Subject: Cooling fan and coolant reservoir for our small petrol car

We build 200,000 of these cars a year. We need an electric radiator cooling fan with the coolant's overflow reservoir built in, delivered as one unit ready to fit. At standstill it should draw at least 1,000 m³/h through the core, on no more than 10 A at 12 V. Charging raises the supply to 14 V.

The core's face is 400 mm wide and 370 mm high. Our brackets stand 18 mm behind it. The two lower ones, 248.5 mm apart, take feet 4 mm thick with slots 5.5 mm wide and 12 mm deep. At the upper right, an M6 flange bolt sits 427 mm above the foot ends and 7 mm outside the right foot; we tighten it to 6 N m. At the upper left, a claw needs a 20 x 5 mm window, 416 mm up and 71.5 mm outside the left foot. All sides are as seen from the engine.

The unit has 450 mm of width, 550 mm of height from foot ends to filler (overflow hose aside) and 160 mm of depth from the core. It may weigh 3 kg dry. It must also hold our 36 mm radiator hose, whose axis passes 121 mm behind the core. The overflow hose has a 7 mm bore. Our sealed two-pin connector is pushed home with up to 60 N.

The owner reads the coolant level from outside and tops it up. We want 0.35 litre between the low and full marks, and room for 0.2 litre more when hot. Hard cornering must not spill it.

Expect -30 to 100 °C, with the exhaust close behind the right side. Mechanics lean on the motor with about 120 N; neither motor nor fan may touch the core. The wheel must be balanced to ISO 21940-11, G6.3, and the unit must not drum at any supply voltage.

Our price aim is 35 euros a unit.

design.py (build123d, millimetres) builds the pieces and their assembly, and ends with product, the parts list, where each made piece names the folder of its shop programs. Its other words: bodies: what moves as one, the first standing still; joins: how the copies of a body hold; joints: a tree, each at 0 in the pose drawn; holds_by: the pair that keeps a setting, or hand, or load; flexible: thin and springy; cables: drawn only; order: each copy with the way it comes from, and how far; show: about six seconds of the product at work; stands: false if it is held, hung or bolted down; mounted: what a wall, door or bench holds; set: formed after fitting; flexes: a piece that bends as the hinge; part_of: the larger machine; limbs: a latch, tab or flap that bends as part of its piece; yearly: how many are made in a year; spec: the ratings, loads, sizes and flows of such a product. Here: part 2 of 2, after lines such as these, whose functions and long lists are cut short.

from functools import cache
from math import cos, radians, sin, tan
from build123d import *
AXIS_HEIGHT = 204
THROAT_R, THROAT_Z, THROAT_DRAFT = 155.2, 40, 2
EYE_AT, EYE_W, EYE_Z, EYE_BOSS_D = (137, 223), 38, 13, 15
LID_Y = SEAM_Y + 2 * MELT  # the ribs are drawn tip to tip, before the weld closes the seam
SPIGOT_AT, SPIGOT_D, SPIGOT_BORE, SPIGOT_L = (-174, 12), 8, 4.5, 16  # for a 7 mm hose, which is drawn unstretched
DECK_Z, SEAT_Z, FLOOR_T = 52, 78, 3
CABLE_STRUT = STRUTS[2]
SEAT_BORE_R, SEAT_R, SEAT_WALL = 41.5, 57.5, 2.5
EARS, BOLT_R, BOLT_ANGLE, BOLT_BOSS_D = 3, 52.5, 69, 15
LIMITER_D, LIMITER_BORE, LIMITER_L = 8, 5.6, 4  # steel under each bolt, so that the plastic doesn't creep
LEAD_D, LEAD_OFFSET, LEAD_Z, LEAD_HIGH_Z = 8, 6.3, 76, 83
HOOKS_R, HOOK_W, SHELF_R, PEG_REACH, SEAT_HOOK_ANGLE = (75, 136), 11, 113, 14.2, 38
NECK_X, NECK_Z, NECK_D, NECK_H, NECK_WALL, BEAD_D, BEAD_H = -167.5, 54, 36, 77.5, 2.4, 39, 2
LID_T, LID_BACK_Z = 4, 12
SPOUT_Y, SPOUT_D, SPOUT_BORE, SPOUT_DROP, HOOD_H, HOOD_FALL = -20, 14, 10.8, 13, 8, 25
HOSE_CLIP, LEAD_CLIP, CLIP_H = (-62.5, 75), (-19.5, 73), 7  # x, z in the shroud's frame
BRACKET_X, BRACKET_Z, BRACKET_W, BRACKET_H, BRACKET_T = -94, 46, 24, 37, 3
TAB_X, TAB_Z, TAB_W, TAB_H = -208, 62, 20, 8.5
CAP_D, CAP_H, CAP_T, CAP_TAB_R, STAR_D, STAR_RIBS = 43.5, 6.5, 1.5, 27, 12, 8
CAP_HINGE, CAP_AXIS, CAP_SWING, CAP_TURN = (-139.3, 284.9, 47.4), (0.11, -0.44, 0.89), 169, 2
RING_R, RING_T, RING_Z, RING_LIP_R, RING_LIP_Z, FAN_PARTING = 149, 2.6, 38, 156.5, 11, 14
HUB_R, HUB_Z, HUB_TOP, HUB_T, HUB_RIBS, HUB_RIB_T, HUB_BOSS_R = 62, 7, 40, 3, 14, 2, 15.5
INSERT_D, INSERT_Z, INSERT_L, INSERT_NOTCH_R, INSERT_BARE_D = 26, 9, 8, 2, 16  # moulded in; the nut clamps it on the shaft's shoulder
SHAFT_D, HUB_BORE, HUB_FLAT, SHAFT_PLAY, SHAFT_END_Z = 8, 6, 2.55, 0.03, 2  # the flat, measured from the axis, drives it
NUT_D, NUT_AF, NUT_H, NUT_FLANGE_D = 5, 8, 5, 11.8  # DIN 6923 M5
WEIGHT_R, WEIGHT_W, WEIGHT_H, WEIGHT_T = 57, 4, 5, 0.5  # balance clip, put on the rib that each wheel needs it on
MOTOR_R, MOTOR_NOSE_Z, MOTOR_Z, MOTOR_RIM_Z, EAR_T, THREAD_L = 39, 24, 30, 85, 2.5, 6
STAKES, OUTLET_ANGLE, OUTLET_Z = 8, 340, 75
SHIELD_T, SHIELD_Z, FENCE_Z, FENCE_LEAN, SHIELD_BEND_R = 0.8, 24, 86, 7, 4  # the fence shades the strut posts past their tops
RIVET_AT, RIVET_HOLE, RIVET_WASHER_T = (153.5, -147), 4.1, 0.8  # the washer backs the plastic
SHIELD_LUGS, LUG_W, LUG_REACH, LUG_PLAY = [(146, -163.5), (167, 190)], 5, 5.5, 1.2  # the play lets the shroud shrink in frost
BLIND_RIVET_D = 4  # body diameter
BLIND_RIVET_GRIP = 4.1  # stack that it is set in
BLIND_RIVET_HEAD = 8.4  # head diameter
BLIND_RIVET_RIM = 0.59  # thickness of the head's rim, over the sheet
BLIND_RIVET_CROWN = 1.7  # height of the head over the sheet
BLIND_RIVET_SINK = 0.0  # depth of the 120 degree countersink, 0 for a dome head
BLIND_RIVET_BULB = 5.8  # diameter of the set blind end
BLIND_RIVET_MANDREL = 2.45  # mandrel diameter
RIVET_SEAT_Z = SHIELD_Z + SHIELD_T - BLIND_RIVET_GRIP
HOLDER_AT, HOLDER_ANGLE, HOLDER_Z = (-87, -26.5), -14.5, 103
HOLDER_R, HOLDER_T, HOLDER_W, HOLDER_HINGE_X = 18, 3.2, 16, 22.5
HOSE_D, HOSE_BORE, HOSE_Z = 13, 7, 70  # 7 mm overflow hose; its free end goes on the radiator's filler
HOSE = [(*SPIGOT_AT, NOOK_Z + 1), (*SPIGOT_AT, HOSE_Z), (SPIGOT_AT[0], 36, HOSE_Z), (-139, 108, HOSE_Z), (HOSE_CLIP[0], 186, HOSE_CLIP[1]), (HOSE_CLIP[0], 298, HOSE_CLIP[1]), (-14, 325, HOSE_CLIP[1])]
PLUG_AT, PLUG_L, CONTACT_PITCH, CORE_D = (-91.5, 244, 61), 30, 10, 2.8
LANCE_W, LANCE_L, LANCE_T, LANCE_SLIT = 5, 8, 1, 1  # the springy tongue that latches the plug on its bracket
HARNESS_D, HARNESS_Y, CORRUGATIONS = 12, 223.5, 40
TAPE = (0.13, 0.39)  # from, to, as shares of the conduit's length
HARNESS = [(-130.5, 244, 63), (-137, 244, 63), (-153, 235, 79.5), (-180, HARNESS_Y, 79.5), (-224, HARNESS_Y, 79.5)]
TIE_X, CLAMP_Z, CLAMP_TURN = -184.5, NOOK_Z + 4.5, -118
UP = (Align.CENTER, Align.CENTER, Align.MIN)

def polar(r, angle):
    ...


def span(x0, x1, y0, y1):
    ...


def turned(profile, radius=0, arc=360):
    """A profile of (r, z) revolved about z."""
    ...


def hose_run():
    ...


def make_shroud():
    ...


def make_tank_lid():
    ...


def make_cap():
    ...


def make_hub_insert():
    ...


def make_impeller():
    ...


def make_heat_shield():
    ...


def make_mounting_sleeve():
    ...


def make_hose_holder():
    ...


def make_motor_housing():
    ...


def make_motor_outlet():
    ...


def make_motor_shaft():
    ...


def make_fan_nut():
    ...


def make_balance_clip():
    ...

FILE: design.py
def make_motor_bolt():
    with BuildPart() as bolt:
        with BuildSketch():
            RegularPolygon(4, 6, major_radius=False)
        extrude(amount=5.4)
        Cone(13.2, 3.8, 5.4, align=UP, mode=Mode.INTERSECT)
        add(turned([(0, -10), (1.9, -10), (2.5, -9.2), (2.5, 0), (5.9, 0), (5.9, 1), (4, 1.8), (0, 1.8)]))
        with Locations((0, 0, 5.4)):
            Cylinder(3, 0.8, mode=Mode.SUBTRACT)
    return bolt.part

def make_bolt_limiter():
    with BuildPart() as limiter:
        add(turned(span(LIMITER_BORE / 2, LIMITER_D / 2, 0, LIMITER_L)))
        chamfer(limiter.edges().filter_by(GeomType.CIRCLE).group_by(SortBy.RADIUS)[-1], 0.2)
        with Locations((LIMITER_D / 2, 0)):
            Box(LIMITER_D, 0.5, LIMITER_L, align=UP, mode=Mode.SUBTRACT)  # the slit, as fitted
    return limiter.part


def make_rivet_washer():
    return turned(span(2.15, 4.5, 0, RIVET_WASHER_T))


def make_blind_rivet_body():
    bore, back = BLIND_RIVET_MANDREL / 2, -BLIND_RIVET_GRIP
    with BuildPart() as body:
        with BuildSketch(Plane.XZ):
            with BuildLine():
                Polyline((BLIND_RIVET_HEAD / 2, BLIND_RIVET_RIM), (BLIND_RIVET_HEAD / 2, 0), (BLIND_RIVET_D / 2, -BLIND_RIVET_SINK), (BLIND_RIVET_D / 2, back))
                Spline((BLIND_RIVET_D / 2, back), (BLIND_RIVET_BULB / 2, back - 0.4 * BLIND_RIVET_D), (0.54 * BLIND_RIVET_D, back - BLIND_RIVET_D), tangents=((1, 0), (-0.2, -1)))  # swollen by the mandrel
                Polyline((0.54 * BLIND_RIVET_D, back - BLIND_RIVET_D), (bore, back - BLIND_RIVET_D), (bore, BLIND_RIVET_CROWN))
                ThreePointArc((bore, BLIND_RIVET_CROWN), (0.32 * BLIND_RIVET_HEAD, BLIND_RIVET_RIM + 0.72 * (BLIND_RIVET_CROWN - BLIND_RIVET_RIM)), (BLIND_RIVET_HEAD / 2, BLIND_RIVET_RIM))
            make_face()
        revolve(axis=Axis.Z)
    return body.part


def make_blind_rivet_mandrel():
    top, tail = 0.3 * BLIND_RIVET_CROWN, -BLIND_RIVET_GRIP - BLIND_RIVET_D
    with BuildPart() as mandrel:
        with Locations((0, 0, (top + tail) / 2)):
            Cylinder(BLIND_RIVET_MANDREL / 2, top - tail)  # broken off inside the head
        with Locations((0, 0, tail - 0.2 * BLIND_RIVET_D)):
            Cylinder(0.46 * BLIND_RIVET_D, 0.4 * BLIND_RIVET_D)
        fillet(mandrel.edges().group_by(Axis.Z)[0], 0.25 * BLIND_RIVET_D)
    return mandrel.part


def make_overflow_hose():
    with BuildPart() as hose:
        with BuildSketch(Plane(HOSE[0])):
            Circle(HOSE_D / 2)
            Circle(HOSE_BORE / 2, mode=Mode.SUBTRACT)
        sweep(path=hose_run())
    return hose.part


def make_hose_clamp():
    wire, r = 1.5, HOSE_D / 2 + 0.55
    with BuildPart() as clamp:
        with BuildLine() as path:
            coil = Helix(2, 2.2, r)
        with BuildSketch(Plane(coil @ 0, z_dir=coil % 0)):
            Circle(wire / 2)
        sweep(path=path.wire(), is_frenet=True)
        for end in (coil @ 0.01, coil @ 0.99):  # the ears
            with Locations(Plane(end, z_dir=(end.X, end.Y, 0))):
                Cylinder(wire / 2 - 0.05, 8, align=UP)
    return clamp.part


def nose(length, width, height):
    """A catch whose ramp rises along x."""
    with BuildPart() as catch:
        with BuildSketch(Plane.XZ):
            Polygon((-length / 2, 0), (length / 2, 0), (length / 2, height), (length / 2 - 0.6, height), align=None)
        extrude(amount=width / 2, both=True)
    return catch.part


def make_fan_plug():
    blade_z, blade_x = BRACKET_Z - PLUG_AT[2], BRACKET_X - PLUG_AT[0]
    with BuildPart() as plug:
        for x, length, w, h in ((-20, 20, 22, 14), (0, 7, 25, 19)):
            with BuildSketch(Plane.YZ.offset(x)):
                RectangleRounded(w, h, 5)
            extrude(amount=length)
        with GridLocations(0, CONTACT_PITCH, 1, 2):
            Cylinder(5.5, PLUG_L, rotation=(0, 90, 0), align=UP)
        with Locations((-8, 0, 7)):
            add(nose(3, 4, 1))  # the socket latches on it
        with Locations((blade_x, 0, blade_z)):  # the pocket that slides onto the bracket
            Box(BRACKET_W + 4, 16, BRACKET_T + 4.4)
            with Locations((3.5 - blade_x, 0, 5)):
                Box(6, 14, 5)
            with Locations((0, LID_Y + BRACKET_H - PLUG_AT[1] - 10, 0)):
                Box(BRACKET_W + 0.4, 20, BRACKET_T + 0.4, mode=Mode.SUBTRACT)
            with Locations((0, 0, -BRACKET_T / 2 - 0.2)):
                with Locations((0, 2 - LANCE_L, 0)):
                    Box(LANCE_W + 2 * LANCE_SLIT, LANCE_L + LANCE_SLIT, BRACKET_T, align=(Align.CENTER, Align.MIN, Align.MAX), mode=Mode.SUBTRACT)
                    Box(LANCE_W, LANCE_L, LANCE_T, align=(Align.CENTER, Align.MIN, Align.MAX))
                add(nose(4, LANCE_W, 0.9), rotation=(0, 0, 90))
    return plug.part


def make_harness_socket():
    with BuildPart() as socket:
        for x, length, w, h in ((-26, 23, 27, 21), (-3, 3, 29, 22), (-33, 7, 25, 10)):
            with BuildSketch(Plane.YZ.offset(x)):
                RectangleRounded(w, h, 4)
            extrude(amount=length)
        with Locations((-32, -4, 2), (-32, 4, 2)):
            Cylinder(4.8, 14, rotation=(0, 90, 0))
        with Locations((-13, 2, 11)):  # the latch in its guard
            Box(25, 18, 6)
            with Locations((-2, 0, 2)):
                Box(24, 14.5, 8, mode=Mode.SUBTRACT)
            with Locations((-3, 0, -1)):
                Box(19, 10, 4)
            with Locations((-11, 0, 1.5)):
                Box(5, 12, 3)
        with BuildSketch(Plane.YZ):
            RectangleRounded(22.4, 14.4, 5)
        extrude(amount=-20.2, mode=Mode.SUBTRACT)
        with Locations((-8.3, 0, 10)):
            Box(4, 4.4, 8, mode=Mode.SUBTRACT)
    return socket.part


def make_harness_conduit():
    with BuildPart() as conduit:
        with BuildLine() as path:
            FilletPolyline(*HARNESS, radius=14)
        line = path.wire()
        with BuildSketch(Plane(line @ 0, z_dir=line % 0)):
            Circle(HARNESS_D / 2 - 0.8)
        sweep(path=line)
        with Locations(*[Plane(line @ (k / CORRUGATIONS), z_dir=line % (k / CORRUGATIONS)) for k in range(2, CORRUGATIONS) if not TAPE[0] - 0.01 < k / CORRUGATIONS < TAPE[1] + 0.01]):
            Cylinder(HARNESS_D / 2, 1.4)
        with BuildSketch(Plane(line @ TAPE[0], z_dir=line % TAPE[0])):
            Circle(HARNESS_D / 2 + 0.2)
        sweep(path=line.trim(*TAPE))
    return conduit.part


def make_harness_clip():
    r, (_, y, z) = HARNESS_D / 2, HARNESS[-1]
    with BuildPart() as clip:
        Cylinder(r + 1.2, 7, rotation=(0, 90, 0))
        with Locations(Rot(0, 90, 0)), PolarLocations(r + 1.2, 16):
            Box(1, 1.2, 7)
        with Locations((0, LID_Y + LID_T + 0.5 - y, TAB_Z - z)):
            Box(TAB_W + 2.4, TAB_H - LID_T + 1, 5.6, align=(Align.CENTER, Align.MIN, Align.CENTER))
            Box(TAB_W - 4, 1.5, z - TAB_Z - 2, align=(Align.CENTER, Align.MIN, Align.MIN))
            Box(TAB_W, 2 * (TAB_H - LID_T - 0.5), BRACKET_T - 0.6, mode=Mode.SUBTRACT)
        Cylinder(r, TAB_W, rotation=(0, 90, 0), mode=Mode.SUBTRACT)
    return clip.part


def make_cable_tie():
    r = HARNESS_D / 2
    with BuildPart() as tie:
        Cylinder(r + 1, 2.5, rotation=(0, 90, 0))
        with Locations((0, -r - 2.3, 0)):
            Box(4.7, 3.6, 5)
        Cylinder(r, 5, rotation=(0, 90, 0), mode=Mode.SUBTRACT)
    return tie.part


STAND = Location((0, 0, AXIS_HEIGHT), (90, 0, 0))
CAP_SHUT = Location(Plane((NECK_X, LID_Y + NECK_H + CAP_T, NECK_Z), (cos(radians(CAP_TURN)), 0, sin(radians(CAP_TURN))), (0, -1, 0)))
CAP_OPEN = Pos(CAP_HINGE) * Location((0, 0, 0), CAP_AXIS, -CAP_SWING) * Pos(-Vector(CAP_HINGE)) * CAP_SHUT
BOLT_PLACES = [polar(BOLT_R, BOLT_ANGLE + 360 / EARS * k) for k in range(EARS)]
HOLDER = Location((*HOLDER_AT, HOLDER_Z), HOLDER_ANGLE) * Rot(90, 0, 0)

if __name__ == "__main__":
    bolt, limiter = make_motor_bolt(), make_bolt_limiter()
    assembly = Compound(children=[
        STAND * make_shroud(),  # Shroud-1
        Pos(NECK_X, -NECK_Z, AXIS_HEIGHT + LID_Y) * make_tank_lid(),  # Tank lid-1
        STAND * CAP_OPEN * make_cap(),  # Cap-1
        STAND * make_impeller(),  # Impeller-1
        STAND * make_heat_shield(),  # Heat shield-1
        STAND * Pos(*RIVET_AT, RIVET_SEAT_Z) * make_rivet_washer(),  # Rivet washer-1
        STAND * Pos(*RIVET_AT, SHIELD_Z + SHIELD_T) * make_blind_rivet_body(),  # Blind rivet body-1
        STAND * Pos(*RIVET_AT, SHIELD_Z + SHIELD_T) * make_blind_rivet_mandrel(),  # Blind rivet mandrel-1
        STAND * Pos(*EYE_AT, EYE_Z) * make_mounting_sleeve(),  # Mounting sleeve-1
        STAND * HOLDER * make_hose_holder(),  # Hose holder-1
        STAND * make_motor_housing(),  # Motor housing-1
        STAND * Rot(0, 0, OUTLET_ANGLE) * make_motor_outlet(),  # Motor grommet-1
        STAND * make_motor_shaft(),  # Motor shaft-1
        *[STAND * Pos(*p, DECK_Z) * limiter for p in BOLT_PLACES],  # Bolt limiter
        *[STAND * Pos(*p, DECK_Z + LIMITER_L) * bolt for p in BOLT_PLACES],  # Motor bolt
        STAND * make_hub_insert(),  # Hub insert-1
        STAND * Location((0, 0, INSERT_Z), (180, 0, 0)) * make_fan_nut(),  # Fan nut-1
        STAND * Pos(WEIGHT_R, 0, HUB_TOP - 3) * make_balance_clip(),  # Balance clip-1
        STAND * make_overflow_hose(),  # Overflow hose-1
        STAND * Location((*SPIGOT_AT, CLAMP_Z), CLAMP_TURN) * make_hose_clamp(),  # Hose clamp-1
        STAND * Pos(PLUG_AT) * make_fan_plug(),  # Fan plug-1
        STAND * Pos(PLUG_AT) * make_harness_socket(),  # Harness socket-1
        STAND * make_harness_conduit(),  # Harness conduit-1
        STAND * Pos(TAB_X, *HARNESS[-1][1:]) * make_harness_clip(),  # Harness clip-1
        STAND * Pos(TIE_X, *HARNESS[-1][1:]) * make_cable_tie(),  # Cable tie-1
    ])


def at(x, y, z):
    """A point of the shroud's frame, as the product stands."""
    return [x, -z, y + AXIS_HEIGHT]


def way(x, y, z):
    return [x, -z, y]


ENGINE, RADIATOR, ABOVE = way(0, 0, 1), way(0, 0, -1), way(0, 1, 0)
BOLTS, LIMITERS = [[f"{name}-{k + 1}" for k in range(EARS)] for name in ("Motor bolt", "Bolt limiter")]
MOTOR = "radiator fan motor 12 V 100 W, 2400 rpm, brushed, with suppression chokes and capacitor, 78 mm case, 8 mm shaft stepped to a 6 mm D and M5"
RIVET = "blind rivet 4 x 8, dome, aluminium, grip 3 to 5"
LOOM = "engine harness branch 12 V, with sealed 2-pin socket, 12 mm conduit, edge clip and tie"
beside_strut = lambda r: Vector(r, LEAD_OFFSET, LEAD_Z).rotate(Axis.Z, CABLE_STRUT)
LEAD = [
    ((*polar(MOTOR_R + 5, OUTLET_ANGLE), OUTLET_Z + 4), (0.6, 0.5, 0.6)),
    ((54, 2, LEAD_HIGH_Z), (0.1, 1, 0)),
    ((*polar(SEAT_R - 1.5 + LEAD_OFFSET, SEAT_HOOK_ANGLE), LEAD_HIGH_Z), (*polar(1, SEAT_HOOK_ANGLE + 90), 0)),
    ((25, 51, LEAD_HIGH_Z), (-1, 0.3, 0)),
    ((3, 59, LEAD_HIGH_Z), (-0.8, 0.6, -0.1)),
    *[(beside_strut(r), (*polar(1, CABLE_STRUT), 0)) for r in (HOOKS_R[0], SHELF_R, THROAT_R)],
    ((-10, 193, LEAD_CLIP[1]), (-0.4, 1, 0)),
    ((LEAD_CLIP[0], LID_Y + CLIP_H / 2, LEAD_CLIP[1]), (0, 1, 0)),
    ((-33, 237, 68), (-0.7, 0.6, -0.3)),
    ((-53, 245, 62), (-1, 0.2, -0.2)),
]
# Two 2.5 mm2 cores run in the sleeve, from the motor's brushes to the plug's contacts
CORES = {finish: [(Vector(p) + (0, 0, 1.5 * side), d) for p, d in LEAD] + [(Vector(PLUG_AT) + (PLUG_L, side * CONTACT_PITCH / 2, 0), (-1, 0, 0))] for finish, side in (("black rubber", 1), ("red plastic", -1))}

product = {
    "name": "Car radiator fan module with coolant reservoir",
    "yearly": 200000,
    "part_of": "car radiator",
    "stands": False,
    "mounted": ["Shroud-1"],  # on the radiator, by two feet, a claw and an M6 bolt through the sleeve
    "pieces": {
        "Shroud": {"folder": "shroud", "material": "PP-GF30", "finish": "#d9d6b4 plastic"},
        "Tank lid": {"folder": "tank_lid", "material": "PP-GF30", "finish": "#d9d6b4 plastic"},
        "Cap": {"folder": "cap", "material": "TPE", "finish": "black plastic"},  # TPV of 87 Shore A (20 MPa), which bears coolant and 125 C
        "Impeller": {"folder": "impeller", "material": "PA6-GF30", "finish": "#a8a096 plastic"},
        "Hub insert": {"folder": "hub_insert", "material": "sintered steel", "finish": "zinc steel"},
        "Heat shield": {"folder": "heat_shield", "material": "galvanised steel DX51D", "finish": "zinc steel"},
        "Mounting sleeve": {"folder": "mounting_sleeve", "material": "cold-heading steel C10C", "finish": "zinc steel"},
        "Hose holder": {"folder": "hose_holder", "material": "PP", "finish": "#23272e plastic"},
        "Motor housing": {"bought": MOTOR, "material": "plated steel, ferrite and copper", "finish": "#7d7d7a paint", "grams": 950,
                          "threads": [{"male": False, "d": 5, "pitch": 0.8, "from": [*p, DECK_Z], "to": [*p, DECK_Z - THREAD_L]} for p in BOLT_PLACES]},
        "Motor grommet": {"bought": MOTOR, "material": "rubber EPDM", "finish": "black rubber", "grams": 3},
        "Motor shaft": {"bought": MOTOR, "material": "steel", "finish": "steel", "grams": 30,
                        "threads": [{"male": True, "d": NUT_D, "pitch": 0.8, "from": [0, 0, SHAFT_END_Z], "to": [0, 0, INSERT_Z + 1.5]}]},
        "Motor bolt": {"bought": "hex flange bolt M5 x 10, class 8.8, zinc plated, DIN 6921, thread lock", "material": "steel, class 8.8", "finish": "zinc steel", "grams": 4.2,
                       "threads": [{"male": True, "d": 5, "pitch": 0.8, "from": [0, 0, -1.6], "to": [0, 0, -10]}]},
        "Bolt limiter": {"bought": "split compression limiter M5 x 4, heavy wall, 8.3 free, for an 8 mm hole", "material": "spring steel, zinc plated", "finish": "zinc steel", "grams": 0.8},
        "Fan nut": {"bought": "serrated flange nut M5, class 8, zinc plated, DIN 6923", "material": "steel, class 8", "finish": "zinc steel", "grams": 2.1,
                    "threads": [{"male": False, "d": NUT_D, "pitch": 0.8, "from": [0, 0, 0], "to": [0, 0, NUT_H]}]},
        "Balance clip": {"bought": "fan balance clip 0.2 g, for a 1.5 mm rib", "material": "spring steel, zinc flake", "finish": "zinc steel", "grams": 0.2, "flexible": True},
        "Rivet washer": {"bought": "ISO7089 M4"},
        "Blind rivet body": {"bought": RIVET, "material": "aluminium AlMg3.5", "finish": "aluminium", "grams": 0.33, "set": True},
        "Blind rivet mandrel": {"bought": RIVET, "material": "mild steel", "finish": "zinc steel", "grams": 0.37},
        "Overflow hose": {"bought": "formed coolant hose 7 x 13, EPDM", "material": "rubber EPDM", "finish": "black rubber", "grams": 42},
        "Hose clamp": {"bought": "spring wire hose clamp 13 mm", "material": "spring steel, zinc flake", "finish": "zinc steel", "grams": 1, "flexible": True},
        "Fan plug": {"bought": "sealed 2-pin plug 12 V 20 A", "material": "PBT-GF30", "finish": "black plastic", "grams": 14},  # comes crimped on the motor's lead; its contacts and seals are undrawn
        "Harness socket": {"bought": LOOM, "material": "PBT-GF30", "finish": "#8c8c88 plastic", "grams": 14},
        "Harness conduit": {"bought": LOOM, "material": "PA6", "finish": "black plastic", "grams": 10},
        "Harness clip": {"bought": LOOM, "material": "PA6", "finish": "black plastic", "grams": 1.5, "flexible": True},
        "Cable tie": {"bought": LOOM, "material": "PA6", "finish": "white plastic", "grams": 0.3},
    },
    "bodies": {"frame": ["Shroud-1"], "rotor": ["Motor shaft-1", "Hub insert-1", "Impeller-1", "Fan nut-1", "Balance clip-1"], "cap": ["Cap-1"]},
    "joins": [
        ["Tank lid-1", "Shroud-1", "weld"],  # hot plate: the welder's nests line up the ribs, which melt down until the rims outside the flash traps meet
        ["Mounting sleeve-1", "Shroud-1", "press"],
        *[[limiter, "Shroud-1", "press"] for limiter in LIMITERS],
        ["Blind rivet body-1", "Shroud-1", "stake"],  # the mandrel swells it behind the washer
        ["Blind rivet mandrel-1", "Blind rivet body-1", "crimp"],  # the broken stub stays locked in the body
        ["Cable tie-1", "Harness conduit-1", "clamp"],
        ["Impeller-1", "Hub insert-1", "overmould"],
        ["Balance clip-1", "Impeller-1", "clamp"],
        ["Cap-1", "Tank lid-1", "snap"],  # the tether's barb in the lug
        ["Hose holder-1", "Shroud-1", "snap"],
        ["Overflow hose-1", "Shroud-1", "press"],
        ["Hose clamp-1", "Overflow hose-1", "clamp"],
        ["Fan plug-1", "Tank lid-1", "snap"],
        ["Harness socket-1", "Fan plug-1", "snap"],
        ["Harness clip-1", "Tank lid-1", "clamp"],
    ],
    "joints": [
        {"name": "fan", "type": "hinge", "on": "frame", "moves": "rotor", "at": at(0, 0, 0), "axis": RADIATOR},
        {"name": "cap", "type": "hinge", "on": "frame", "moves": "cap", "at": at(*CAP_HINGE), "axis": way(*CAP_AXIS), "range": [0, CAP_SWING], "flexes": "Cap-1", "holds_by": ["Cap-1", "Tank lid-1"]},
    ],
    "limbs": [
        {"name": "holder", "of": "Hose holder-1", "box": [[HOLDER_HINGE_X, -HOLDER_R - 4, -HOLDER_W], [4 * HOLDER_HINGE_X, HOLDER_R, HOLDER_W]],
         "at": (STAND * HOLDER * Pos(HOLDER_HINGE_X, 0.05)).position, "axis": way(*polar(1, HOLDER_ANGLE - 90), 0), "range": [0, 180]},
    ],
    "cables": [{"d": size, "finish": finish, "through": [["frame", at(*p), way(*d)] for p, d in run]}
               for size, finish, run in [(LEAD_D, "black rubber", LEAD), *[(CORE_D, *core) for core in CORES.items()]]],
    "order": [
        {"put": ["Shroud-1"]},
        {"put": ["Tank lid-1"], "from": ABOVE, "travel": 20},
        {"put": ["Mounting sleeve-1"], "from": ENGINE, "travel": 20},
        {"put": LIMITERS, "from": ENGINE, "travel": 30},
        {"put": ["Heat shield-1"], "path": [way(0, LUG_PLAY - LUG_REACH - 0.3, 0), way(0, 0, 70)]},
        {"put": ["Rivet washer-1"], "from": RADIATOR, "travel": 30},
        {"put": ["Blind rivet body-1", "Blind rivet mandrel-1"], "from": ENGINE, "travel": 40},
        {"put": ["Motor housing-1", "Motor grommet-1", "Motor shaft-1"], "from": RADIATOR, "travel": 120},
        {"put": BOLTS, "from": ENGINE, "travel": 30},
        # The wheel is balanced on its insert's bore, to G6.3
        {"group": "wheel", "steps": [{"put": ["Hub insert-1"]}, {"put": ["Impeller-1"], "from": ENGINE, "travel": 20}, {"put": ["Balance clip-1"], "from": ENGINE, "travel": 12}]},
        {"put": ["@wheel"], "from": RADIATOR, "travel": 60},
        {"put": ["Fan nut-1"], "from": RADIATOR, "travel": 25},
        # The lead is laid under its hooks and the plug goes on alone; the harness follows in the car, where its conduit bends
        {"group": "plugs", "steps": [{"put": ["Fan plug-1"]}, {"put": ["Harness socket-1", "Harness conduit-1", "Harness clip-1", "Cable tie-1"], "from": [-1, 0, 0], "travel": 25}]},
        {"put": ["@plugs"], "path": [way(0, 20, 0), way(0, 0, 50)]},
        {"group": "hose", "steps": [{"put": ["Overflow hose-1"]}, {"put": ["Hose clamp-1"], "from": RADIATOR, "travel": 12}]},
        {"put": ["@hose"], "from": ENGINE, "travel": 50},
        {"put": ["Hose holder-1"], "from": ENGINE, "travel": 25},
        {"put": ["Cap-1"], "from": way(0.4, -0.4, -0.8), "travel": 20},
    ],
    "show": [{"move": {"cap": CAP_SWING, "holder": 180}, "seconds": 1.5}, {"move": {"fan": 1800}, "seconds": 4.5, "steady": True}],
    "spec": {
        "volts": 12, "watts": 100, "rpm": 2400, "use": "vehicle", "celsius": [-30, 100],
        "size": [405, 136, 535], "grams": 2800,
        "loads": [
            {"joint": "fan", "newton_metres": 1.3},  # starting or stalled; it runs at 0.3
            {"on": "Motor housing-1", "newtons": 150, "way": RADIATOR},  # a hand leans on it
            {"on": "Fan plug-1", "newtons": 75, "way": [1, 0, 0]},  # the socket is pushed home
        ],
        "flows": [
            {"of": "coolant", "bar": 0.1, "in": at(*Vector(HOSE[-1]) - (2, 1.1, 0)), "out": at(NECK_X, LID_Y + NECK_H - 5, NECK_Z), "bore": 4},  # in a surge; at rest the tank is vented
            {"of": "air", "in": at(NECK_X, LID_Y + NECK_H / 2, NECK_Z), "out": at(NECK_X, LID_Y - SPOUT_DROP + 2, NECK_Z - SPOUT_Y), "bore": 4},  # the tank's vent
            {"of": "air", "in": at(0, -110, RING_LIP_Z), "out": at(0, -110, RING_Z + 1), "bore": 15},  # about 1,200 m3/h through the radiator
        ],
    },
}
